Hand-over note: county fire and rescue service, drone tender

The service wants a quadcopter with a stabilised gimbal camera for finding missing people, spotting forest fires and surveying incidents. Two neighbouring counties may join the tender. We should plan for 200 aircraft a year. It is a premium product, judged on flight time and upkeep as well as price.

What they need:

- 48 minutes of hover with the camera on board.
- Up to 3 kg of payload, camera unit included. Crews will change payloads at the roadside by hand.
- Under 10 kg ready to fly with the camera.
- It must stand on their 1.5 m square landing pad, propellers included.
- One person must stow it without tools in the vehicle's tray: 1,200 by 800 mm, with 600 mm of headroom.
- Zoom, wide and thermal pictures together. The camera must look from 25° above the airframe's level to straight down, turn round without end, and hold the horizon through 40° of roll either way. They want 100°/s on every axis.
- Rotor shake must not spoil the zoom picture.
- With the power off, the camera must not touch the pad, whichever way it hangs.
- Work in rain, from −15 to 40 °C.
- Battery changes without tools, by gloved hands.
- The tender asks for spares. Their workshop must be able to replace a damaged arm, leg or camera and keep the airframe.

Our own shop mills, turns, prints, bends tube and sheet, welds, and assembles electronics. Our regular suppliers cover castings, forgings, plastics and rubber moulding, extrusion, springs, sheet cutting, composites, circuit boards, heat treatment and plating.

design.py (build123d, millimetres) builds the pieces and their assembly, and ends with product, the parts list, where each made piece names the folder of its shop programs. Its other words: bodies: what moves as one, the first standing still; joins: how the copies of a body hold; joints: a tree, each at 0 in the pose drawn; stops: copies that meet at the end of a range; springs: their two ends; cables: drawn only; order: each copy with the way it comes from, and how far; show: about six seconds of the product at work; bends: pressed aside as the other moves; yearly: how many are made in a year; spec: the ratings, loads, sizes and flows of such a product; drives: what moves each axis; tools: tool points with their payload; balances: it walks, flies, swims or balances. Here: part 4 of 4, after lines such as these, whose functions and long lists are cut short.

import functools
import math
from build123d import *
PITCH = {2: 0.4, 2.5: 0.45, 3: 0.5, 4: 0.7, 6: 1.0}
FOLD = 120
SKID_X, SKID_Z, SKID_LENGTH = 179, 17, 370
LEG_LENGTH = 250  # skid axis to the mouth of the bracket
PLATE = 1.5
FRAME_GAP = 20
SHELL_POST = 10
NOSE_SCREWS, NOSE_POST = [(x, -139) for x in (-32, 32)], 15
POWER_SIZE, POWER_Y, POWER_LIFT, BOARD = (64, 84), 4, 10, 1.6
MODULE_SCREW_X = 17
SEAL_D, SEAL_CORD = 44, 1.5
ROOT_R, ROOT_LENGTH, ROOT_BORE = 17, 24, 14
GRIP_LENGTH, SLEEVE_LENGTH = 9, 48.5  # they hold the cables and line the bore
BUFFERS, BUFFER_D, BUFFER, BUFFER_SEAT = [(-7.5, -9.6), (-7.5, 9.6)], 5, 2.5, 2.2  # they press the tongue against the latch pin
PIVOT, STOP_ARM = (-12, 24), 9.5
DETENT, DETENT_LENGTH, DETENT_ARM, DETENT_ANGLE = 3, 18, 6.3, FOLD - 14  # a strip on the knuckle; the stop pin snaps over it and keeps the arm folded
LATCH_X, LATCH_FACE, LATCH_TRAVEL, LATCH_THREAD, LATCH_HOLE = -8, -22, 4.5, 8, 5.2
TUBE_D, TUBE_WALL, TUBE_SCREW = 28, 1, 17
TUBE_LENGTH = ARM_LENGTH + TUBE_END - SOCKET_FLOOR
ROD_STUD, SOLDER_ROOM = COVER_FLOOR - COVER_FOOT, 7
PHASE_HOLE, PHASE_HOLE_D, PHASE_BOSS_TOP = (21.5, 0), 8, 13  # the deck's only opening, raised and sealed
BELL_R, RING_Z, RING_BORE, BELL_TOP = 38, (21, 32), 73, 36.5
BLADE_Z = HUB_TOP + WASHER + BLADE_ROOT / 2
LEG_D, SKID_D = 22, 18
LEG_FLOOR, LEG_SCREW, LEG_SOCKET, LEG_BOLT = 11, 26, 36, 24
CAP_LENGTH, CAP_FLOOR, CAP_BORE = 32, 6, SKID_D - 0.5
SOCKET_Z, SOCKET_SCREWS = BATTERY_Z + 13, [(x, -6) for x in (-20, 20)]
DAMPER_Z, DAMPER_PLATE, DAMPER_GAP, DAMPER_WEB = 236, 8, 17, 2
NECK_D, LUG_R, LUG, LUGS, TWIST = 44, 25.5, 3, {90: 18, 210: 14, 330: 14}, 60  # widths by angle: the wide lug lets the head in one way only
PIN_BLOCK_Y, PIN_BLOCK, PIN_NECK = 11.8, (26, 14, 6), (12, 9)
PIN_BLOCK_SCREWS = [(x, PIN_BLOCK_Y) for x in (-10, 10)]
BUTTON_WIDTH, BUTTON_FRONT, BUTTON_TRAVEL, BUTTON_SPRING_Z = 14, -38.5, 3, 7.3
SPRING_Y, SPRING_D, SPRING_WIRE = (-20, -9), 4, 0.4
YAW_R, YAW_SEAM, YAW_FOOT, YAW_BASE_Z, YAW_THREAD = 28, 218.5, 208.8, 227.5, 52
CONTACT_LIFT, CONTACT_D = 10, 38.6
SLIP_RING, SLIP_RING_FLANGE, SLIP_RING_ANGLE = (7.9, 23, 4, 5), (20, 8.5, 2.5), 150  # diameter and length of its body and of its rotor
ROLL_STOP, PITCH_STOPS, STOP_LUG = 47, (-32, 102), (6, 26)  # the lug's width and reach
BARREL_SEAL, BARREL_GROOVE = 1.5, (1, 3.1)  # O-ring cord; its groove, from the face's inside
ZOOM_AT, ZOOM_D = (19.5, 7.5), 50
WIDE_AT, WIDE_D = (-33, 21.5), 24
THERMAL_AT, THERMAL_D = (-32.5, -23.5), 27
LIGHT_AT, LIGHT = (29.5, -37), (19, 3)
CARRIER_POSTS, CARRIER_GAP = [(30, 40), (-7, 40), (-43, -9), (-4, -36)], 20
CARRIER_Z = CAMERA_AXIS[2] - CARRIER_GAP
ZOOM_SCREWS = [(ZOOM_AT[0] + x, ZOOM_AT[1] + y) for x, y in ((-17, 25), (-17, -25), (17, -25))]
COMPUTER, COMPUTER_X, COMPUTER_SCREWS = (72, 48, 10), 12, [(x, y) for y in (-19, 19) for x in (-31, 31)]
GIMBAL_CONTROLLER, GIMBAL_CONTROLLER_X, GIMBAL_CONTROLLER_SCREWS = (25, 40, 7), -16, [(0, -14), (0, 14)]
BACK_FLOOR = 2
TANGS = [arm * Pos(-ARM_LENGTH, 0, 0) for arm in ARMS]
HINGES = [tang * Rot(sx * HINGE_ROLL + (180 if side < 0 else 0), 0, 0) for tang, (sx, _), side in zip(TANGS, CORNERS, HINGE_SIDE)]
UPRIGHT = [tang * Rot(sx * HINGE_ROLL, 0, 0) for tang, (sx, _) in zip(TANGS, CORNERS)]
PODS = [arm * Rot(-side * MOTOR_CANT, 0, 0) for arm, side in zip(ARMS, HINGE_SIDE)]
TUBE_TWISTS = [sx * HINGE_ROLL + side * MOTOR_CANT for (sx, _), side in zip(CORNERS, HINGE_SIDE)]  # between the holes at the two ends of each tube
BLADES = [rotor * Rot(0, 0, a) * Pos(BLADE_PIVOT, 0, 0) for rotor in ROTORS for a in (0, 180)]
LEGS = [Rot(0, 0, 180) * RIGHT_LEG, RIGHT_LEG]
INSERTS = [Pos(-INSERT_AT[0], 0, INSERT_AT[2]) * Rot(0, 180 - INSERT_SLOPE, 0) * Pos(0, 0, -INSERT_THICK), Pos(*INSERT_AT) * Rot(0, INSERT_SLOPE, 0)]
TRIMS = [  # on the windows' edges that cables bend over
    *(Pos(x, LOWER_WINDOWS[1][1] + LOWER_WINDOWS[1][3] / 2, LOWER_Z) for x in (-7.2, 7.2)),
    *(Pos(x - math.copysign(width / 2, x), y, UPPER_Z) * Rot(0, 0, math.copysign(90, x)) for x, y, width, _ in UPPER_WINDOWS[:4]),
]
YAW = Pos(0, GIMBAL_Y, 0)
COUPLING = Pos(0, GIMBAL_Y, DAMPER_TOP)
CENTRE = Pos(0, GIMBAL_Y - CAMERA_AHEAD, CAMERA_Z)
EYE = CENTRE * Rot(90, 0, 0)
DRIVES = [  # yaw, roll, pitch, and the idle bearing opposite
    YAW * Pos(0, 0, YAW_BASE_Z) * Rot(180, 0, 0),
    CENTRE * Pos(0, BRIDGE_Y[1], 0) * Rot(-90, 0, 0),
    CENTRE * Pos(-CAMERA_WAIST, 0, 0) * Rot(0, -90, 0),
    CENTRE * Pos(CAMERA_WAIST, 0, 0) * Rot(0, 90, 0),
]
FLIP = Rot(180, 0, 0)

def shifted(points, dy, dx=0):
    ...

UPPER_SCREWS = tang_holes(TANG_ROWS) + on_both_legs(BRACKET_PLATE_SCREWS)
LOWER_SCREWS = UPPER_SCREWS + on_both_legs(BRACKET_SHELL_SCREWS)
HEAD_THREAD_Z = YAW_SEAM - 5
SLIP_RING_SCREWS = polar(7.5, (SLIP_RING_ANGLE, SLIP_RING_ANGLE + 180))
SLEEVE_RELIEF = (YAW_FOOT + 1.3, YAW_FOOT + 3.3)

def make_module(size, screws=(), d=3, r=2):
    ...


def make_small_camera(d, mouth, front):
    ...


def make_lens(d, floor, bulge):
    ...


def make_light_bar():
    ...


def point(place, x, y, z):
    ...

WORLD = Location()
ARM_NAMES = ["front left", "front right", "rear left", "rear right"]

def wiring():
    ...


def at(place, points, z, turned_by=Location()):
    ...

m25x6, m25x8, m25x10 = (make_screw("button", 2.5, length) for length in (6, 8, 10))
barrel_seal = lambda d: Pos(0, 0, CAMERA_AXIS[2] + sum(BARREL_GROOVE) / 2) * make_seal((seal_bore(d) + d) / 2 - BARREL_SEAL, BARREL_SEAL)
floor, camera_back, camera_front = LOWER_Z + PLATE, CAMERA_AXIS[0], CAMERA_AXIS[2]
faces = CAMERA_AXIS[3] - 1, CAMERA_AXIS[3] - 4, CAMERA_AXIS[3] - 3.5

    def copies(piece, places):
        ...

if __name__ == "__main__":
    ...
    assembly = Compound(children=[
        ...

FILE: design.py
        EYE * Pos(*WIDE_AT, 0) * barrel_seal(WIDE_D),  # Wide seal-1
        EYE * Pos(*THERMAL_AT, 0) * make_small_camera(THERMAL_D, 23, faces[2]),  # Thermal camera-1
        EYE * Pos(*THERMAL_AT, 0) * make_lens(18, faces[2] - 4.5, 2.5),  # Thermal lens-1
        EYE * Pos(*THERMAL_AT, 0) * barrel_seal(THERMAL_D),  # Thermal seal-1
        EYE * Pos(*LIGHT_AT, camera_front) * make_light_bar(),  # Light bar-1
        EYE * Pos(COMPUTER_X, 0, camera_back + BACK_FLOOR) * make_module(COMPUTER, COMPUTER_SCREWS, 2.5),  # Image computer-1
        *copies(m25x6, at(EYE, shifted(COMPUTER_SCREWS, 0, COMPUTER_X), camera_back, FLIP)),  # Computer screw
    ])


# The product


def n(piece, *numbers):
    return [f"{piece}-{k}" for k in numbers]


def nth(piece, k, each=1):
    """The copies of a piece in the k-th of several like assemblies."""
    return n(piece, *range(k * each + 1, (k + 1) * each + 1))


def made(name, material, finish, **more):
    return {name: {"folder": name.lower().replace(" ", "_"), "material": material, "finish": finish, **more}}


def bought(name, what, finish, material=None, grams=None, **more):
    return {name: {"bought": what, "finish": finish, **({"material": material} if material else {}), **({"grams": grams} if grams else {}), **more}}


def screws(what, finish, *names):
    return {name: {"bought": what, "finish": finish} for name in names}


def thread(d, start, end, male=False, pitch=None):
    return {"male": male, "d": d, "pitch": pitch or PITCH[d], "from": list(start), "to": list(end)}


def tapped(points, d, start, end):
    return [thread(d, (x, y, start), (x, y, end)) for x, y in points]


def standoff(name, d, length, stud=0):
    threads = tapped([(0, 0)], d, length, max(length - 6, 2) if stud else 0) + [thread(d, (0, 0, 0), (0, 0, -stud), True)] * bool(stud)
    return bought(name, f"hexagon standoff M{d} x {length}" + ", male and female" * bool(stud), "black anodised aluminium", "aluminium", threads=threads)


def xyz(place, x=0, y=0, z=0):
    return [round(v, 4) for v in point(place, x, y, z)]


def heading(place, x=0, y=0, z=1):
    return [round(v, 6) for v in point(place, x, y, z) - place.position]


def put(copies, place=WORLD, x=0, y=0, z=1, travel=40, **more):
    return {"put": copies if isinstance(copies, list) else [copies], "from": heading(place, x, y, z), "travel": travel, **more}


def group(name, first, *steps):
    return {"group": name, "steps": [{"put": [first]}, *steps]}


ALU, HARD_ALU, STAINLESS, RING_STEEL = "aluminium 6061-T6", "aluminium 7075-T6", "stainless steel 303", "structural steel S355"
BLACK, SILVER, RED, DARK, BRIGHT = "#1e1e20 anodised aluminium", "#b4b5b8 anodised aluminium", "#e3242e plastic", "#202022 plastic", "stainless steel"
CARBON, BLACK_STEEL = "#19191b plastic", "blackened steel"
LIFT_MOTOR = "frameless brushless outrunner motor 6908, wound stator and magnet rotor, 24 slots, 28 poles of N42SH, 170 KV, 22.2 V 35 A, sensorless"
GIMBAL_MOTOR = "frameless brushless gimbal motor 3907, wound stator and magnet rotor, 12 slots, 14 poles of N42H, 12 V 1.5 A"
PLUNGER = "spring index plunger M8 x 0.75, pin 5 with a tapered tip, stainless"
ARM_CONNECTOR = "keyed two-pole connector pair, Powerpole 45 A"
SLIP_RING_UNIT = "capsule slip ring 7.9, 24 gold rings of 1 A, rated for 100 Mbit Ethernet"
ZOOM, WIDE, THERMAL = "zoom camera block 30x, 4K, 12 V 4 W", "wide-angle camera module 4K, 5 V 1 W", "thermal camera core 640 x 512, 19 mm lens, 5 V 1 W"
ROOTS = ["Left hinge root-1", "Right hinge root-1", "Left hinge root-2", "Right hinge root-2"]
TUBES = [f"{name.capitalize()} arm tube" for name in ARM_NAMES]
BLADE_COPIES = n("CCW propeller blade", 1, 2) + n("CW propeller blade", 1, 2, 3, 4) + n("CCW propeller blade", 3, 4)
SPIN = [1, -1, -1, 1]
AXES = ["gimbal yaw", "gimbal roll", "gimbal pitch"]


def drive_fixed(k):
    return [c for piece, each in {"Drive base": 1, "Drive base screw": 4, "Drive bearing outer": 2, "Gimbal stator": 1, "Encoder board": 1, "Encoder screw": 2}.items() for c in nth(piece, k, each)]


def drive_turning(k):
    return [c for piece in ("Drive shaft", "Drive flux ring", "Gimbal magnets", "Drive wave washer", "Drive circlip", "Encoder magnet") for c in nth(piece, k)] + nth("Drive bearing inner", k, 2)


def arm_bodies(k):
    name = ARM_NAMES[k]
    fixed = {"Hinge socket": 1, "Hinge pin": 2, "Hinge clip": 2, "Arm insert": 2, "Tube screw": 4, "Pod": 1, "Phase grommet": 1, "Pod cover": 1, "Cover screw": 4, "Thermal pad": 1,
             "Speed controller": 1, "Controller screw": 3, "Motor base": 1, "Motor washer": 4, "Motor screw, thread lock": 4, "Motor stator": 1, "Motor bearing outer": 2}
    turning = {"Motor bell": 1, "Flux ring": 1, "Motor magnets": 1, "Motor shaft": 1, "Motor circlip": 1, "Motor wave washer": 1, "Motor bearing inner": 2, "Propeller hub": 1, "Hub screw, thread lock": 2,
               "Blade bush": 2, "Blade washer": 2, "Blade wave washer": 2, "Hub strap": 1, "Pivot screw, thread lock": 2}
    return {f"{name} arm": n(TUBES[k], 1) + [c for piece, each in fixed.items() for c in nth(piece, k, each)] + nth("Cover plug" if k < 2 else "Rod antenna", k % 2) + nth("Cable sleeve", 2 * k + 1) + nth("Cable grip", 2 * k + 1),
            f"{name} latch": nth("Latch knob", k),
            f"{name} rotor": [c for piece, each in turning.items() for c in nth(piece, k, each)],
            **{f"{name} blade {j + 1}": [BLADE_COPIES[2 * k + j]] for j in (0, 1)}}


def arm_joints(k):
    name, hinge, pod = ARM_NAMES[k], HINGES[k], PODS[k]
    return [
        {"name": f"{name} latch", "type": "slide", "on": "frame", "moves": f"{name} latch", "at": xyz(hinge, LATCH_X, LATCH_FACE), "axis": heading(hinge, 0, -1, 0), "range": [0, LATCH_TRAVEL],
         "holds_by": nth("Latch body", k) + nth("Latch knob", k)},
        {"name": f"{name} fold", "type": "hinge", "on": "frame", "moves": f"{name} arm", "at": xyz(hinge, *PIVOT), "axis": heading(hinge), "range": [0, FOLD],
         # The latch holds the arm open. Folded, its stop pin lies behind the detent, which lets go at about 1.2 N m
         "after": {f"{name} latch": LATCH_TRAVEL, **FOLD_AFTER[k]}, "holds_by": nth("Latch knob", k) + nth("Hinge socket", k)},
        {"name": f"{name} rotor", "type": "hinge", "on": f"{name} arm", "moves": f"{name} rotor", "at": xyz(pod, z=BELL_TOP), "axis": heading(pod, z=SPIN[k])},
        *({"name": f"{name} blade {j + 1}", "type": "hinge", "on": f"{name} rotor", "moves": f"{name} blade {j + 1}", "at": xyz(BLADES[2 * k + j], z=BLADE_Z), "axis": heading(pod), "range": sorted(SPIN[k] * a for a in BLADE_RANGE),
           "holds_by": nth("Blade wave washer", 2 * k + j) + [BLADE_COPIES[2 * k + j]]} for j in (0, 1))]


def blades_out(k):
    return {f"{ARM_NAMES[k]} blade 1": -BLADE_FOLD, f"{ARM_NAMES[k]} blade 2": BLADE_FOLD}


BLADE_FOLD, BLADE_RANGE = 85, (-122, 131)  # for transport; until a blade meets the hub or the strap
FOLD_AFTER = [blades_out(0), blades_out(1), *({**blades_out(k), **blades_out(k - 2), f"{ARM_NAMES[k - 2]} latch": LATCH_TRAVEL, f"{ARM_NAMES[k - 2]} fold": FOLD} for k in (2, 3))]


def bearing_joins(prefix, k, housing):
    return [[c, housing, "press"] for c in nth(f"{prefix} bearing outer", k, 2)]


def arm_joins(k):
    one, tube = (lambda piece: f"{piece}-{k + 1}"), f"{TUBES[k]}-1"
    return [*([c, ROOTS[k], "press"] for c in nth("Hinge bush", k, 2) + nth("Cable sleeve", 2 * k) + nth("Cable grip", 2 * k)), *([c, ROOTS[k], "glue"] for c in nth("Hinge buffer", k, 2) + nth("Fold detent", k)),
            [f"Cable sleeve-{2 * k + 2}", f"Arm insert-{2 * k + 1}", "press"], [f"Cable grip-{2 * k + 2}", f"Arm insert-{2 * k + 2}", "press"], *([c, tube, "glue"] for c in nth("Arm insert", k, 2)),
            [tube, one("Hinge socket"), "glue"], [tube, one("Pod"), "glue"], [one("Phase grommet"), one("Pod"), "press"], [one("Motor stator"), one("Motor base"), "glue"],
            [one("Flux ring"), one("Motor bell"), "press"], [one("Motor magnets"), one("Flux ring"), "glue"], [one("Motor shaft"), one("Motor bell"), "press"],
            [one("Arm socket"), "Lower plate-1", "glue"], *bearing_joins("Motor", k, one("Motor base"))]


def drive_joins(k):
    one = lambda piece: f"{piece}-{k + 1}"
    return [[one("Gimbal stator"), one("Drive base"), "glue"], [one("Drive flux ring"), one("Drive shaft"), "press"], [one("Gimbal magnets"), one("Drive flux ring"), "glue"],
            [one("Encoder magnet"), one("Drive shaft"), "glue"], *bearing_joins("Drive", k, one("Drive base"))]


def bearing_steps(prefix, k, place):
    return [put([f"{prefix} bearing {ring_name}-{2 * k + j}" for ring_name in ("outer", "inner")], place, z=z) for j, z in ((1, -1), (2, 1))]


def arm_steps(k):
    one, name, pod, hinge, upright = (lambda piece: f"{piece}-{k + 1}"), ARM_NAMES[k], PODS[k], HINGES[k], UPRIGHT[k]
    inserts, tube_screws = nth("Arm insert", k, 2), nth("Tube screw", k, 4)
    return [
        group(f"{name} bell", one("Motor bell"), put(one("Motor shaft"), pod), put(one("Flux ring"), pod, z=-1), put(one("Motor magnets"), pod, z=-1)),
        group(f"{name} motor", one("Motor base"), *bearing_steps("Motor", k, pod), put(one("Motor stator"), pod), put(one("Motor wave washer"), pod), put(f"@{name} bell", pod), put(one("Motor circlip"), pod, z=-1)),
        group(f"{name} cover", one("Pod cover"), put(one("Thermal pad"), pod), put(one("Speed controller"), pod), put(nth("Controller screw", k, 3), pod),
              put(nth("Cover plug" if k < 2 else "Rod antenna", k % 2), pod, z=-1)),
        group(f"{name} arm", f"{TUBES[k]}-1", put(inserts[0], pod, -1, 0, 0), put(inserts[1], pod, 1, 0, 0), put(nth("Cable grip", 2 * k + 1), pod, 1, 0, 0), put(one("Hinge socket"), pod, -1, 0, 0),
              put(nth("Cable sleeve", 2 * k + 1), pod, -1, 0, 0, 60), put(one("Pod"), pod, 1, 0, 0), put(one("Phase grommet"), pod),
              put(tube_screws[0], upright), put(tube_screws[1], upright, z=-1), put(tube_screws[2], pod), put(tube_screws[3], pod, z=-1),
              put(f"@{name} motor", pod), put(nth("Motor washer", k, 4), pod, z=-1), put(nth("Motor screw, thread lock", k, 4), pod, z=-1), put(f"@{name} cover", pod, z=-1), put(nth("Cover screw", k, 4), pod, z=-1)),
        put(f"@{name} arm", hinge, 1, 0, 0), put(nth("Hinge pin", k, 2), upright, travel=55), put(nth("Hinge clip", k, 2), upright, -1, 0, 0, 8),
        {"put": [one("Latch body"), one("Latch knob")], "path": [heading(hinge, 0, -11, 0), heading(hinge, 40, 0, 0)]},
        put(nth("Cable grip", 2 * k), TANGS[k], -1, 0, 0, 12), put([one("Arm socket"), one("Arm plug")])]


def propeller_steps(k):
    pod = PODS[k]
    return [put(nth("Propeller hub", k), pod), put(nth("Hub screw, thread lock", k, 2), pod), put(nth("Blade bush", k, 2), pod), put(nth("Blade washer", k, 2), pod), put(BLADE_COPIES[2 * k:2 * k + 2], pod),
            put(nth("Blade wave washer", k, 2), pod), put(nth("Hub strap", k), pod), put(nth("Pivot screw, thread lock", k, 2), pod)]


def drive_steps(k):
    one, drive = (lambda piece: f"{piece}-{k + 1}"), DRIVES[k]
    return [group(f"gimbal rotor {k + 1}", one("Drive shaft"), put(one("Drive flux ring"), drive, z=-1), put(one("Gimbal magnets"), drive, z=-1)),
            group(f"drive {k + 1}", one("Drive base"), *bearing_steps("Drive", k, drive), put(one("Gimbal stator"), drive), put(one("Drive wave washer"), drive), put(f"@gimbal rotor {k + 1}", drive),
                  put(one("Drive circlip"), drive, z=-1), put(one("Encoder magnet"), drive, z=-1), put(one("Encoder board"), drive, z=-1), put(nth("Encoder screw", k, 2), drive, z=-1))]


def leg_steps(k):
    one, leg = (lambda piece: f"{piece}-{k + 1}"), LEGS[k]
    return [group(f"leg {k + 1}", one("Leg tube"), put(one("Leg insert"), leg, z=-1), put(one("Tee fitting"), leg, z=-1), put(nth("Tee screw", 2 * k), leg, -1, 0, 0), put(nth("Tee screw", 2 * k + 1), leg, 1, 0, 0),
                  put(one("Skid tube"), leg, 0, 1, 0, 230), put(one("Skid plug"), leg, 0, 1, 0, 220), put(nth("Skid nut", k, 2), leg, -1, 0, 0), put(nth("Skid bolt, thread lock", k, 2), leg, 1, 0, 0),
                  put(nth("Skid cap", 2 * k), leg, 0, -1, 0), put(nth("Skid cap", 2 * k + 1), leg, 0, 1, 0)),
            put(f"@leg {k + 1}", leg, z=-1, travel=50), put(one("Leg bolt"), leg, 0, -1, 0, 35), put(one("Whip antenna"), z=-1, travel=8)]


def every(piece, count):
    return nth(piece, 0, count)


def root_steps(k):
    return [group(f"root {k + 1}", ROOTS[k], put(nth("Hinge bush", 2 * k), HINGES[k]), put(nth("Hinge bush", 2 * k + 1), HINGES[k], z=-1),
                  put(nth("Cable sleeve", 2 * k), TANGS[k], -1, 0, 0, 65), put(nth("Hinge buffer", k, 2), TANGS[k], 1, 0, 0), put(nth("Fold detent", k), HINGES[k], 0, 1, 0)), put(f"@root {k + 1}")]


GIMBAL_STEPS = [
    *(step for k in range(3) for step in drive_steps(k)),
    group("optics", "Optics carrier-1", put(["Zoom camera-1", "Zoom lens-1"], EYE, z=-1), put("Gimbal controller-1", EYE, z=-1), put(n("Optics screw", *range(9, 14)), EYE), put(["Wide camera-1", "Wide lens-1"], EYE),
          put(["Thermal camera-1", "Thermal lens-1"], EYE), put(n("Optics screw", 5, 6, 7, 8), EYE, z=-1), put(["Zoom seal-1", "Wide seal-1", "Thermal seal-1"], EYE, travel=12)),
    group("face", "Camera face-1", put("Light bar-1", EYE, z=-1), put(every("Carrier standoff", 4), EYE, z=-1), put("@optics", EYE, z=-1), put(every("Optics screw", 4), EYE, z=-1, travel=80)),
    group("back", "Camera back-1", put("Image computer-1", EYE), put(every("Computer screw", 4), EYE, z=-1)),
    group("idle hub", "Pitch hub-1", put(["Drive bearing outer-7", "Drive bearing inner-7"], DRIVES[3])),
    group("camera", "Camera housing-1", put("@drive 3", DRIVES[2]), put(nth("Drive base screw", 2, 4), DRIVES[3], travel=115), put("@idle hub", DRIVES[3]), put(every("Pitch hub screw", 4), DRIVES[3]),
          put("Camera gasket-1", EYE), put("@face", EYE, travel=100), put(nth("Camera screw", 0, 4), EYE), put("Camera gasket-2", EYE, z=-1), put("@back", EYE, z=-1), put(nth("Camera screw", 1, 4), EYE, z=-1)),
    group("bridge", "Yoke bridge-1", put("@drive 2", DRIVES[1]), put(nth("Drive base screw", 1, 4), DRIVES[1], z=-1)),
    group("idle arm", "Yoke arm-2", put("Pitch stub-1", DRIVES[3], z=-1), put(nth("Drive shaft screw", 2, 4), DRIVES[3])),
    group("yoke", "Yoke arm-1", put("@bridge", DRIVES[3]), put("@camera", DRIVES[3]), put(nth("Drive shaft screw", 1, 4), DRIVES[2]), put("@idle arm", DRIVES[3]),
          *(step for k in (0, 1) for step in (put(nth("Yoke screw", k, 2), DRIVES[k + 2]), put(nth("Yoke cap", k), DRIVES[k + 2]), put(nth("Yoke cap screw", k, 2), DRIVES[k + 2])))),
    group("contacts", "Contact board-1", put(["Slip ring-1", "Slip ring rotor-1"], z=-1), put(every("Slip ring screw", 2))),
    group("gimbal", "Yaw head-1", put("@drive 1", z=-1), put(nth("Drive base screw", 0, 4)), put("Slip ring bush-1", z=-1), put(every("Gimbal standoff", 2)), put("@contacts"), put(every("Gimbal board screw", 2)),
          put("Yaw sleeve-1", z=-1), put("Yaw hub-1", z=-1), put("Yaw arm-1", z=-1), put(every("Yaw arm screw", 4), z=-1), put("@yoke", y=-1, z=0, travel=10), put(nth("Drive shaft screw", 0, 4), DRIVES[1]),
          put("Yaw arm lid-1", y=1, z=0, travel=130), put(every("Lid screw", 3), x=1, z=0)),
    group("coupling", "Release button-1", put("Button spring-1", y=1, z=0), put("Coupling cover-1"), put("Pin block-1", z=-1), put(every("Pin block screw", 2))),
    group("hanger", "Hanger plate-1", put(every("Damper post", 4)), put(every("Hanger screw", 4), z=-1)),
    group("payload", "Damper plate-1", put("Bayonet spring-1", z=-1), put("@gimbal", z=-1, turn={"at": xyz(YAW), "axis": [0, 0, 1], "angle": TWIST}), put("@coupling"), put(every("Coupling screw", 4)), put(every("Isolator", 6)), put("@hanger"),
          put(every("Drop pin", 6)), put(every("Drop pin retainer", 6), z=-1)),
]

product = {
    "name": "Public-safety quadcopter drone with a three-axis gimbal camera",
    "yearly": 200,
    "balances": True,
    # Machine screws that name no thread lock are bought with a nylon patch, which ASA and PC-ABS bear; the latch bodies and the yaw sleeve get thread lock. Neither is drawn
    "pieces": {
        **made("Lower plate", HARD_ALU, BLACK), **made("Upper plate", HARD_ALU, BLACK), **made("Top shell", "ASA", RED), **made("Belly shell", "ASA", RED),
        **made("Shoulder insert", "acrylic", "#3a3b3e plastic"), **made("Dome", "ASA", DARK), **made("Antenna base", ALU, "aluminium"), **made("Controller pad", "foam", "dark grey foam"),
        **made("Power board", "FR4", "green plastic"), **made("Battery bay", "PC-ABS V0", DARK), **made("Battery door", "PA12", DARK),
        **made("Left hinge root", HARD_ALU, BLACK), **made("Right hinge root", HARD_ALU, BLACK), **made("Hinge socket", HARD_ALU, BLACK), **made("Hinge pin", STAINLESS, BRIGHT),
        **made("Arm insert", ALU, BLACK), **made("Pod", "PA6-GF30", DARK), **made("Pod cover", ALU, "#97989b anodised aluminium"), **made("Thermal pad", "silicone", "grey rubber"),
        **made("Speed controller", "FR4", "green plastic"), **made("Motor base", ALU, "aluminium"), **made("Motor shaft", "stainless steel 420", BRIGHT), **made("Motor bell", ALU, SILVER),
        **made("Flux ring", RING_STEEL, "nickel"), **made("Propeller hub", HARD_ALU, BLACK), **made("Hub strap", HARD_ALU, BLACK), **made("Blade bush", STAINLESS, BRIGHT),
        **made("CCW propeller blade", "PA6-GF30", "#2c2c2e plastic"), **made("CW propeller blade", "PA6-GF30", "#2c2c2e plastic"),
        **made("Leg bracket", ALU, BLACK), **made("Leg insert", ALU, BLACK), **made("Tee fitting", "PA12", DARK), **made("Skid plug", "PA12", DARK), **made("Skid cap", "rubber EPDM", "black rubber"),
        **made("Damper post", ALU, "#d8222c anodised aluminium"), **made("Hanger plate", ALU, BLACK), **made("Damper plate", ALU, BLACK), **made("Isolator", "silicone", "black rubber"),
        **made("Coupling cover", ALU, BLACK), **made("Release button", ALU, SILVER), **made("Button spring", "stainless steel 304", BRIGHT),
        **made("Yaw head", ALU, SILVER, threads=[thread(YAW_THREAD, (0, 0, HEAD_THREAD_Z), (0, 0, YAW_SEAM - 1.6), True, 1)]),
        **made("Yaw sleeve", ALU, SILVER, threads=[thread(YAW_THREAD, (0, 0, YAW_SEAM), (0, 0, SLEEVE_RELIEF[1]), False, 1)]),
        **made("Drive base", ALU, BLACK), **made("Drive shaft", HARD_ALU, BLACK), **made("Drive flux ring", RING_STEEL, "nickel"), **made("Encoder board", "FR4", "green plastic"),
        **made("Pitch hub", ALU, BLACK), **made("Pitch stub", HARD_ALU, BLACK), **made("Contact board", "FR4", "green plastic"), **made("Camera gasket", "silicone", "grey rubber"),
        **made("Yaw hub", ALU, SILVER), **made("Yaw arm", ALU, BLACK), **made("Yaw arm lid", "aluminium 5052-H32", BLACK), **made("Yoke bridge", ALU, SILVER), **made("Yoke arm", ALU, SILVER),
        **made("Yoke cap", ALU, SILVER), **made("Camera housing", "aluminium 6063-T6", "#9c9da0 anodised aluminium"), **made("Camera face", ALU, "#9c9da0 anodised aluminium"),
        **made("Camera back", ALU, "#9c9da0 anodised aluminium"), **made("Optics carrier", "aluminium 5052-H32", "aluminium"),
        **{k: v for name, twist in zip(TUBES, TUBE_TWISTS)
           for k, v in bought(name, f"woven carbon fibre tube {TUBE_D} x {TUBE_D - 2 * TUBE_WALL} x {TUBE_LENGTH}, cross holes {twist} degrees apart", CARBON, "carbon fibre", 36).items()},
        **bought("Leg tube", f"woven carbon fibre tube {LEG_D} x {LEG_D - 2 * TUBE_WALL} x {LEG_LENGTH + LEG_SOCKET - LEG_FLOOR}", CARBON, "carbon fibre", 28),
        **bought("Skid tube", f"carbon fibre tube {SKID_D} x {SKID_D - 2 * TUBE_WALL} x {SKID_LENGTH - 2 * CAP_FLOOR}", CARBON, "carbon fibre", 30),
        **bought("Battery", "hard-cased lithium polymer battery pack 6S 22.2 V 30 Ah with protection, balancer, thermistor, gauge, power button and pull strap", DARK, "plastic", 2350),
        **bought("Battery socket", "anti-spark blade battery connector, 150 A, floating blades, with gauge contacts", "black plastic", "plastic", 18, threads=tapped(SOCKET_SCREWS, 3, -5, 5)),
        **bought("Arm socket", ARM_CONNECTOR, "black plastic", "plastic", 5), **bought("Arm plug", ARM_CONNECTOR, "black plastic", "plastic", 5),
        **bought("Pin block", "spring-pin connector, 10 pins of 3 A at 1.27, with its lead socket", "black plastic", "plastic", 3, threads=tapped(PIN_BLOCK_SCREWS, 2.5, 0, -PIN_BLOCK[2])),
        **bought("Slip ring", SLIP_RING_UNIT, "black plastic", "plastic", 4, threads=tapped(SLIP_RING_SCREWS, 2, 0, -SLIP_RING_FLANGE[2])), **bought("Slip ring rotor", SLIP_RING_UNIT, "black plastic", "plastic", 1),
        **bought("Flight controller", "flight controller with three inertial units, barometer, compass, 15 outputs and 2 CAN ports, 5 V 3 W", "dark grey plastic", "plastic", 55),
        **bought("GNSS receiver", "two-antenna RTK heading receiver, 5 V 1 W", BLACK, "aluminium", 22, threads=tapped([(-MODULE_SCREW_X, 0), (MODULE_SCREW_X, 0)], 3, 0, 6)),
        **bought("Radio", "video, telemetry and control radio with Ethernet and four antenna ports, 12 V 6 W", BLACK, "aluminium", 45, threads=tapped([(-MODULE_SCREW_X, 0), (MODULE_SCREW_X, 0)], 3, 0, 6)),
        **bought("GNSS antenna", "multi-band helix antenna element 24 x 38", "copper", "plastic", 12),
        **bought("Rod antenna", "2.4 GHz rod antenna 112 long, M6 stud", DARK, "plastic", 12, threads=[thread(6, (0, 0, 0), (0, 0, ROD_STUD), True)]),
        **bought("Whip antenna", "2.4 GHz sleeve antenna 3 x 38", DARK, "plastic", 1),
        **bought("Motor stator", LIFT_MOTOR, "copper", "electrical steel", 125),
        **bought("Motor magnets", LIFT_MOTOR, "nickel", "neodymium", 18.5),
        **bought("Gimbal stator", GIMBAL_MOTOR, "copper", "electrical steel", 36),
        **bought("Gimbal magnets", GIMBAL_MOTOR, "nickel", "neodymium", 7.5),
        **bought("Encoder magnet", "ring magnet 16 x 10 x 4, N48H, magnetised across, for the encoder", "nickel", "neodymium", 3.7),
        **bought("Gimbal controller", "three-axis field-oriented gimbal controller with inertial sensor, CAN and a 12 V 2 A outlet, 12 to 26 V", BLACK, "aluminium", 14, threads=tapped(GIMBAL_CONTROLLER_SCREWS, 2.5, 0, 6)),
        **bought("Image computer", "image recognition computer with network video and card storage, 12 V 6 W", BLACK, "aluminium", 55, threads=tapped(COMPUTER_SCREWS, 2.5, 0, 6)),
        **bought("Zoom camera", ZOOM, "#111112 plastic", "plastic", 190, threads=tapped([(x - ZOOM_AT[0], y - ZOOM_AT[1]) for x, y in ZOOM_SCREWS], 2.5, CARRIER_Z - PLATE, CARRIER_Z - PLATE - 6)),
        **bought("Wide camera", WIDE, "#111112 plastic", "plastic", 14, threads=tapped([(0, -8), (0, 8)], 2.5, CARRIER_Z, CARRIER_Z + 6)),
        **bought("Thermal camera", THERMAL, "#111112 plastic", "plastic", 28, threads=tapped([(0, -8), (0, 8)], 2.5, CARRIER_Z, CARRIER_Z + 6)),
        **bought("Zoom lens", ZOOM, "#30343a plastic", "glass", 7), **bought("Wide lens", WIDE, "#4a4e55 plastic", "glass", 1), **bought("Thermal lens", THERMAL, "#3c3d42 plastic", "germanium", 3),
        **bought("Light bar", "LED light bar 19 x 3, green, 5 V 0.1 W", "#6df51a plastic", "plastic", 1),
        **bought("Latch body", PLUNGER, BLACK_STEEL, "stainless steel", 7, threads=[thread(LATCH_THREAD, (0, 0, 0), (0, 0, -5), True, 0.75)]),
        **bought("Latch knob", PLUNGER, "chrome", "stainless steel", 6),
        **bought("Hinge bush", "flanged composite bush 5 x 7 x 5, flange 10, steel lined with bronze and PTFE", "zinc steel", "steel", 0.9),
        **bought("Blade washer", "PTFE washer 6.1 x 13 x 0.5", "dark grey plastic", "PTFE", 0.1),
        **bought("Blade wave washer", "wave spring washer 6.4 x 12 x 0.15, three waves, free height 0.85, 30 N at 0.5", BLACK_STEEL, "spring steel", 0.1, flexible=True),
        **bought("Cable sleeve", f"nylon tube {ROOT_BORE} x {ROOT_BORE - 1.5} x {SLEEVE_LENGTH}, cable sleeve", "black plastic", "PA6", 1.3),
        **bought("Motor wave washer", "wave spring washer 8.2 x 10.6 x 0.15, three waves, free height 1, 15 N at 0.5", BLACK_STEEL, "spring steel", 0.05, flexible=True),
        **bought("Drive wave washer", "wave spring washer 12.8 x 15.6 x 0.2, three waves, free height 1.9, 20 N at 0.9", BLACK_STEEL, "spring steel", 0.1, flexible=True),
        **bought("Bayonet spring", "wave spring 51.6 x 56.3 x 0.35 that clings in its bore, seven waves, free height 1.25, 90 N at 0.6", BRIGHT, "stainless spring steel", 1.1, flexible=True),
        **bought("Fold detent", f"polyurethane D profile {DETENT} x {DETENT} x {DETENT_LENGTH}, 95 Shore A", "black rubber", "TPU", 0.2),
        **bought("Phase grommet", f"rubber sealing insert for a bore of {PHASE_HOLE_D}, for three cables", "black rubber", "rubber EPDM", 0.3),
        **bought("Cable grip", f"slit rubber sealing insert for a bore of {ROOT_BORE}, {GRIP_LENGTH} long, for four cables", "black rubber", "rubber EPDM", 0.9),
        **bought("Edge trim", f"rubber edge trim for sheet {PLATE}, 14 long", "black rubber", "rubber EPDM", 0.1),
        **bought("Slip ring bush", "silicone tube 8.6 x 3.8 x 4", "black rubber", "silicone", 0.2),
        **bought("Hinge buffer", f"rubber buffer disc {BUFFER_D} x {BUFFER}, 70 Shore A", "black rubber", "rubber EPDM", 0.06),
        **{k: v for name in ("Door foam", "Bay foam") for k, v in bought(name, "self-adhesive foam tape 6 x 4.5, 60 long", "dark grey foam", "foam", 0.2).items()},
        **bought("Drop pin", "nylon anti-drop pin for gimbal dampers, 3 x 31, head 15", "black plastic", "PA6", 0.6),
        **bought("Drop pin retainer", "push-on retaining washer 3 x 14, toothed", BLACK_STEEL, "spring steel", 0.2, flexible=True),
        **bought("Door thumb screw", "captive knurled thumb screw M3 x 13.5, head 12 x 10", BLACK_STEEL, "stainless steel", 9, threads=[thread(3, (0, 0, -8.5), (0, 0, -13.5), True)]),
        **bought("Door screw retainer", "retaining washer for captive screws M3, 2.3 x 6 x 0.5", "white plastic", "PA6", 0.02, flexible=True),
        **bought("Motor circlip", "shaft circlip DIN 471 8 x 0.8, groove 7.6 x 0.9", BLACK_STEEL, "spring steel", 0.2, flexible=True),
        **bought("Drive circlip", "shaft circlip DIN 471 12 x 1, groove 11.5 x 1.1", BLACK_STEEL, "spring steel", 0.5, flexible=True),
        **standoff("Frame spacer", 3, FRAME_GAP), **standoff("Board standoff", 3, POWER_LIFT), **standoff("Shell post", 3, SHELL_POST, 6), **standoff("Nose post", 3, NOSE_POST),
        **standoff("Gimbal standoff", 2.5, CONTACT_LIFT, 3), **standoff("Carrier standoff", 2.5, CARRIER_GAP, 4),
        **screws("BEARING 688", BRIGHT, "Motor bearing outer", "Motor bearing inner"), **screws("BEARING 6801", BRIGHT, "Drive bearing outer", "Drive bearing inner"),
        **screws("ISO7380 M3x6", BRIGHT, "Spacer screw, thread lock", "Power board screw", "Module screw, thread lock", "Dome screw"),
        **screws("ISO7380 M3x8", BRIGHT, "Lower plate screw, thread lock", "Upper plate screw, thread lock", "Roof screw", "Motor screw, thread lock", "Post screw, thread lock", "Hanger screw", "Tube screw", "Tee screw"),
        **screws("ISO7380 M3x12", BRIGHT, "Bay screw"), **screws("ISO7380 M3x16", BLACK_STEEL, "Shoulder screw", "Belly screw", "Socket screw"), **screws("ISO7380 M3x25", BRIGHT, "Skid bolt, thread lock"),
        **screws("ISO7380 M2.5x6", BRIGHT, "Controller screw", "Gimbal board screw", "Drive base screw", "Drive shaft screw", "Optics screw", "Computer screw", "Pin block screw"),
        **screws("ISO7380 M2.5x8", BRIGHT, "Yaw arm screw", "Pitch hub screw"), **screws("ISO7380 M2.5x10", BRIGHT, "Camera screw"), **screws("ISO7380 M4x16", BLACK_STEEL, "Pivot screw, thread lock"),
        **screws("ISO4762 M2x4", BRIGHT, "Encoder screw", "Slip ring screw"), **screws("ISO10642 M2x5", BLACK_STEEL, "Lid screw"), **screws("ISO4762 M2x3", BRIGHT, "Yoke cap screw"), **screws("ISO4762 M3x8", BLACK_STEEL, "Hub screw, thread lock", "Coupling screw"),
        **screws("ISO4762 M3x12", BRIGHT, "Yoke screw", "Waist screw"), **screws("ISO4762 M4x30", BLACK_STEEL, "Leg bolt"), **screws("ISO4026 M6x6", BRIGHT, "Cover plug"),
        **screws("TAPPING 2.9x13", BRIGHT, "Cover screw"), **screws("ISO4032 M3", BLACK_STEEL, "Skid nut"),
        **screws("ISO7089 M3", BRIGHT, "Motor washer"), **screws("CLINCH M3", BRIGHT, "Clinch nut"), **screws("INSERT M3x6", "brass", "Door insert"), **screws("DIN6799 4", BLACK_STEEL, "Hinge clip"),
        **screws(f"ORING {SEAL_D}x{SEAL_CORD}", "black rubber", "Dome seal"),

        **{f"{kind} seal": {"bought": f"ORING {d - 2 * BARREL_SEAL:g}x{BARREL_SEAL}", "finish": "black rubber"} for kind, d in (("Zoom", ZOOM_D), ("Wide", WIDE_D), ("Thermal", THERMAL_D))},
    },
    "bodies": {
        "frame": ["Lower plate-1"],
        **{name: body for k in range(4) for name, body in arm_bodies(k).items()},
        "release button": ["Release button-1"],
        "yaw arm": ["Yaw hub-1", "Yaw arm-1", "Yaw arm lid-1", *every("Lid screw", 3), *every("Yaw arm screw", 4), *every("Drive shaft screw", 4), "Slip ring rotor-1", "Slip ring bush-1", *drive_turning(0), *drive_turning(1)],
        "yoke": ["Yoke bridge-1", *every("Yoke arm", 2), *every("Yoke screw", 4), *every("Yoke cap", 2), *every("Yoke cap screw", 4), *n("Drive shaft screw", *range(5, 13)),
                 *drive_fixed(1), *drive_turning(2), "Pitch stub-1", "Drive bearing inner-7"],
        "camera": [*(f"{piece}-1" for piece in ("Camera housing", "Camera face", "Camera back", "Optics carrier", "Light bar", "Image computer", "Gimbal controller", "Pitch hub")),
                   *(f"{kind} {piece}-1" for kind in ("Zoom", "Wide", "Thermal") for piece in ("camera", "lens", "seal")), *every("Camera gasket", 2),
                   *every("Camera screw", 8), *every("Carrier standoff", 4), *every("Optics screw", 13), *every("Computer screw", 4), *every("Pitch hub screw", 4), *drive_fixed(2), "Drive bearing outer-7"],
    },
    "joins": [
        *(join for k in range(4) for join in arm_joins(k)), *(join for k in range(3) for join in drive_joins(k)),
        ["Drive bearing outer-7", "Pitch hub-1", "press"], ["Slip ring bush-1", "Drive shaft-1", "press"], ["Slip ring rotor-1", "Slip ring bush-1", "press"],
        *([c, "Lower plate-1", "press"] for c in every("Clinch nut", 6)), *([c, "Battery bay-1", "press"] for c in every("Door insert", 2)),
        *([c, "Top shell-1", "glue"] for c in every("Shoulder insert", 2)),
        *([f"{a}-{k}", f"{b}-{k}", "glue"] for k in (1, 2) for a, b in (("Dome", "Antenna base"), ("GNSS antenna", "Antenna base"), ("Leg insert", "Leg tube"), ("Tee fitting", "Leg tube"), ("Skid plug", "Skid tube"), ("Whip antenna", "Leg bracket"))),
        *([c, f"Skid tube-{k + 1}", "press"] for k in (0, 1) for c in nth("Skid cap", k, 2)),
        *([c, plate, "snap"] for c in every("Isolator", 6) for plate in ("Hanger plate-1", "Damper plate-1")),
        ["Controller pad-1", "Upper plate-1", "glue"], ["Flight controller-1", "Controller pad-1", "glue"], ["Light bar-1", "Camera face-1", "glue"],
        *([f"{kind} lens-1", f"{kind} camera-1", "glue"] for kind in ("Zoom", "Wide", "Thermal")),
        *([f"{a}-{k}", f"{b}-{k}", "press"] for k in range(1, 7) for a, b in (("Drop pin", "Isolator"), ("Drop pin retainer", "Drop pin"))),
        *([c, "Lower plate-1" if k < 2 else "Upper plate-1", "glue"] for k, c in enumerate(every("Edge trim", 6))), *([c, "Battery door-1", "glue"] for c in every("Door foam", 2)),
        *([c, "Battery bay-1", "glue"] for c in every("Bay foam", 2)), *([c, "Battery door-1", "press"] for c in every("Door screw retainer", 2)),
    ],
    "joints": [
        *(joint for k in range(4) for joint in arm_joints(k)),
        {"name": "release button", "type": "slide", "on": "frame", "moves": "release button", "at": xyz(COUPLING, 0, BUTTON_FRONT, 3), "axis": [0, 1, 0], "range": [0, BUTTON_TRAVEL]},
        {"name": "gimbal yaw", "type": "hinge", "on": "frame", "moves": "yaw arm", "at": xyz(DRIVES[0]), "axis": [0, 0, 1]},  # endless, on its slip ring
        {"name": "gimbal roll", "type": "hinge", "on": "yaw arm", "moves": "yoke", "at": xyz(DRIVES[1]), "axis": [0, 1, 0], "range": [-ROLL_STOP, ROLL_STOP]},
        {"name": "gimbal pitch", "type": "hinge", "on": "yoke", "moves": "camera", "at": xyz(CENTRE), "axis": [1, 0, 0], "range": list(PITCH_STOPS)},
    ],
    "stops": [
        *({"joint": f"{ARM_NAMES[k]} fold", "at": angle, "between": [copy, ROOTS[k]]} for k in range(4) for angle, copy in ((0, f"Hinge socket-{k + 1}"), (FOLD, f"Hinge pin-{2 * k + 2}"))),
        *({"joint": "release button", "at": travel, "between": ["Release button-1", "Coupling cover-1"]} for travel in (0, BUTTON_TRAVEL)),
        *({"joint": "gimbal roll", "at": angle, "between": ["Yoke bridge-1", copy]} for angle, copy in ((-ROLL_STOP, "Yaw arm lid-1"), (ROLL_STOP, "Yaw arm-1"))),
        *({"joint": "gimbal pitch", "at": angle, "between": ["Pitch hub-1", "Yoke arm-2"]} for angle in PITCH_STOPS),
    ],
    "bends": [[f"Fold detent-{k + 1}", f"Hinge pin-{2 * k + 2}"] for k in range(4)],
    "springs": [{"copy": "Button spring-1", "from": ["release button", xyz(COUPLING, 0, SPRING_Y[0], BUTTON_SPRING_Z)], "to": ["frame", xyz(COUPLING, 0, SPRING_Y[1], BUTTON_SPRING_Z)]}],
    # 170 KV gives 0.056 N m an ampere: 20 A rated, 34 A peak. Hovering asks 0.7 N m at 2,200 rpm; at peak a rotor lifts about 57 N.
    "drives": [
        *({"joint": f"{name} rotor", "by": nth("Motor stator", k) + nth("Motor magnets", k), "rated": 1.1, "peak": 1.9, "speed": 3600 * 6, "brake": False} for k, name in enumerate(ARM_NAMES)),
        *({"joint": axis, "by": nth("Gimbal stator", k) + nth("Gimbal magnets", k), "rated": 0.15, "peak": 0.3, "speed": 120, "brake": False} for k, axis in enumerate(AXES)),
    ],
    "tools": [{"on": "Damper plate-1", "at": xyz(YAW, z=DAMPER_Z), "payload_kg": 3}],
    # Rails:
    #   22.2 V, 146 A peak: battery, socket, two 10 AWG leads, power board; then two 14 AWG leads (35 A) and a plug to each speed controller, and three phase leads to each stator.
    #     Each controller limits its current by a shunt and cuts out on a blocked rotor or a short. The pack's gauge reports current and charge to the flight controller by a lead of its own.
    #   22.2 V, 3 A peak behind its own slow 3 A fuse: XT30 on the power board, four spring pins, contact board, six rings of the slip ring, gimbal controller.
    #     The controller drives the three gimbal motors (18 W each at most) and feeds their encoders 3.3 V; the yaw motor and its encoder are reached back through twelve rings.
    #     Its 12 V outlet feeds the image computer, and through that the cameras and the light bar (12 W in all).
    #   12 V, 0.5 A: converter on the power board, with its own fuse; the radio alone.
    #   5 V, 0.8 A: converter on the power board, with its own fuse; flight controller, and through it the GNSS receiver with its two antennas.
    #   Data: Ethernet (four cores) from the image computer to the radio, and CAN (two) from the flight controller to the gimbal controller, both by the slip ring and the spring pins.
    #   The flight controller sends each speed controller its throttle by a three-core lead. Disarming from the remote cuts all four; the battery's button cuts every rail.
    "cables": wiring(),
    "order": [
        {"put": ["Lower plate-1"]}, put(every("Clinch nut", 6)), *(put(f"Edge trim-{k + 1}", TRIMS[k], 0, -1, 0, 4) for k in (0, 1)),
        put(every("Frame spacer", 4) + every("Board standoff", 4) + every("Nose post", 2)), put(every("Spacer screw, thread lock", 10), z=-1),
        put("Power board-1"), put(every("Power board screw", 4)), *(step for k in range(4) for step in root_steps(k)), put(every("Leg bracket", 2)), put(every("Lower plate screw, thread lock", len(LOWER_SCREWS)), z=-1),
        # Each arm comes with its leads; they are drawn through the root, gripped and plugged in while the frame is still open
        *(step for k in range(4) for step in arm_steps(k)),
        group("deck", "Upper plate-1", *(put(f"Edge trim-{k + 1}", TRIMS[k], 0, -1, 0, 4) for k in range(2, 6)), put(["GNSS receiver-1", "Radio-1", "Controller pad-1"]), put(every("Module screw, thread lock", 4), z=-1), put("Flight controller-1")),
        put("@deck"), put(every("Upper plate screw, thread lock", len(UPPER_SCREWS)) + every("Shell post", 4)), put("Belly shell-1", z=-1, travel=70), put(every("Belly screw", 8), z=-1),
        group("bay", "Battery bay-1", put(every("Door insert", 2), y=1, z=0), put("Bay foam-1", x=1, z=0, travel=10), put("Bay foam-2", x=-1, z=0, travel=10),
              put("Battery socket-1", travel=80), put(every("Socket screw", 2), z=-1)),
        put("@bay", z=-1), put(every("Bay screw", 6), z=-1, travel=90), *GIMBAL_STEPS, put("@payload", z=-1, travel=100), put(every("Post screw, thread lock", 4)),
        *(group(f"dome {k}", f"Antenna base-{k}", put(f"GNSS antenna-{k}"), put(f"Dome-{k}", travel=60), put(f"Dome seal-{k}", z=-1)) for k in (1, 2)),
        group("roof", "Top shell-1", put("Shoulder insert-1", INSERTS[0], z=-1), put("Shoulder insert-2", INSERTS[1]), put("@dome 1"), put("@dome 2"), put(every("Dome screw", 6), z=-1)),
        put("@roof", travel=60), put(every("Shoulder screw", 8) + every("Roof screw", 6) + every("Waist screw", 4)),
        *(step for k in range(2) for step in leg_steps(k)),
        put("Battery-1", y=1, z=0, travel=230), group("door", "Battery door-1", put(every("Door foam", 2) + every("Door screw retainer", 2), y=-1, z=0)),
        {"put": ["@door"], "path": [[0, 0.15, -2.3], [0, 40, 0]]}, put(every("Door thumb screw", 2), y=1, z=0),
        *(step for k in range(4) for step in propeller_steps(k)),
    ],
    "show": [
        {"move": {f"{name} rotor": 720 * (step + 1) for name in ARM_NAMES} | dict(zip(AXES, pose)), "seconds": 1.5, "steady": True}
        for step, pose in enumerate(((-140, 0, 35), (0, 25, 90), (150, -25, 30), (0, 0, 0)))
    ],
    "spec": {"grams": 8500, "volts": 22.2, "watts": 780, "run_hours": 0.8, "use": "outdoor", "rpm": 2200},
}
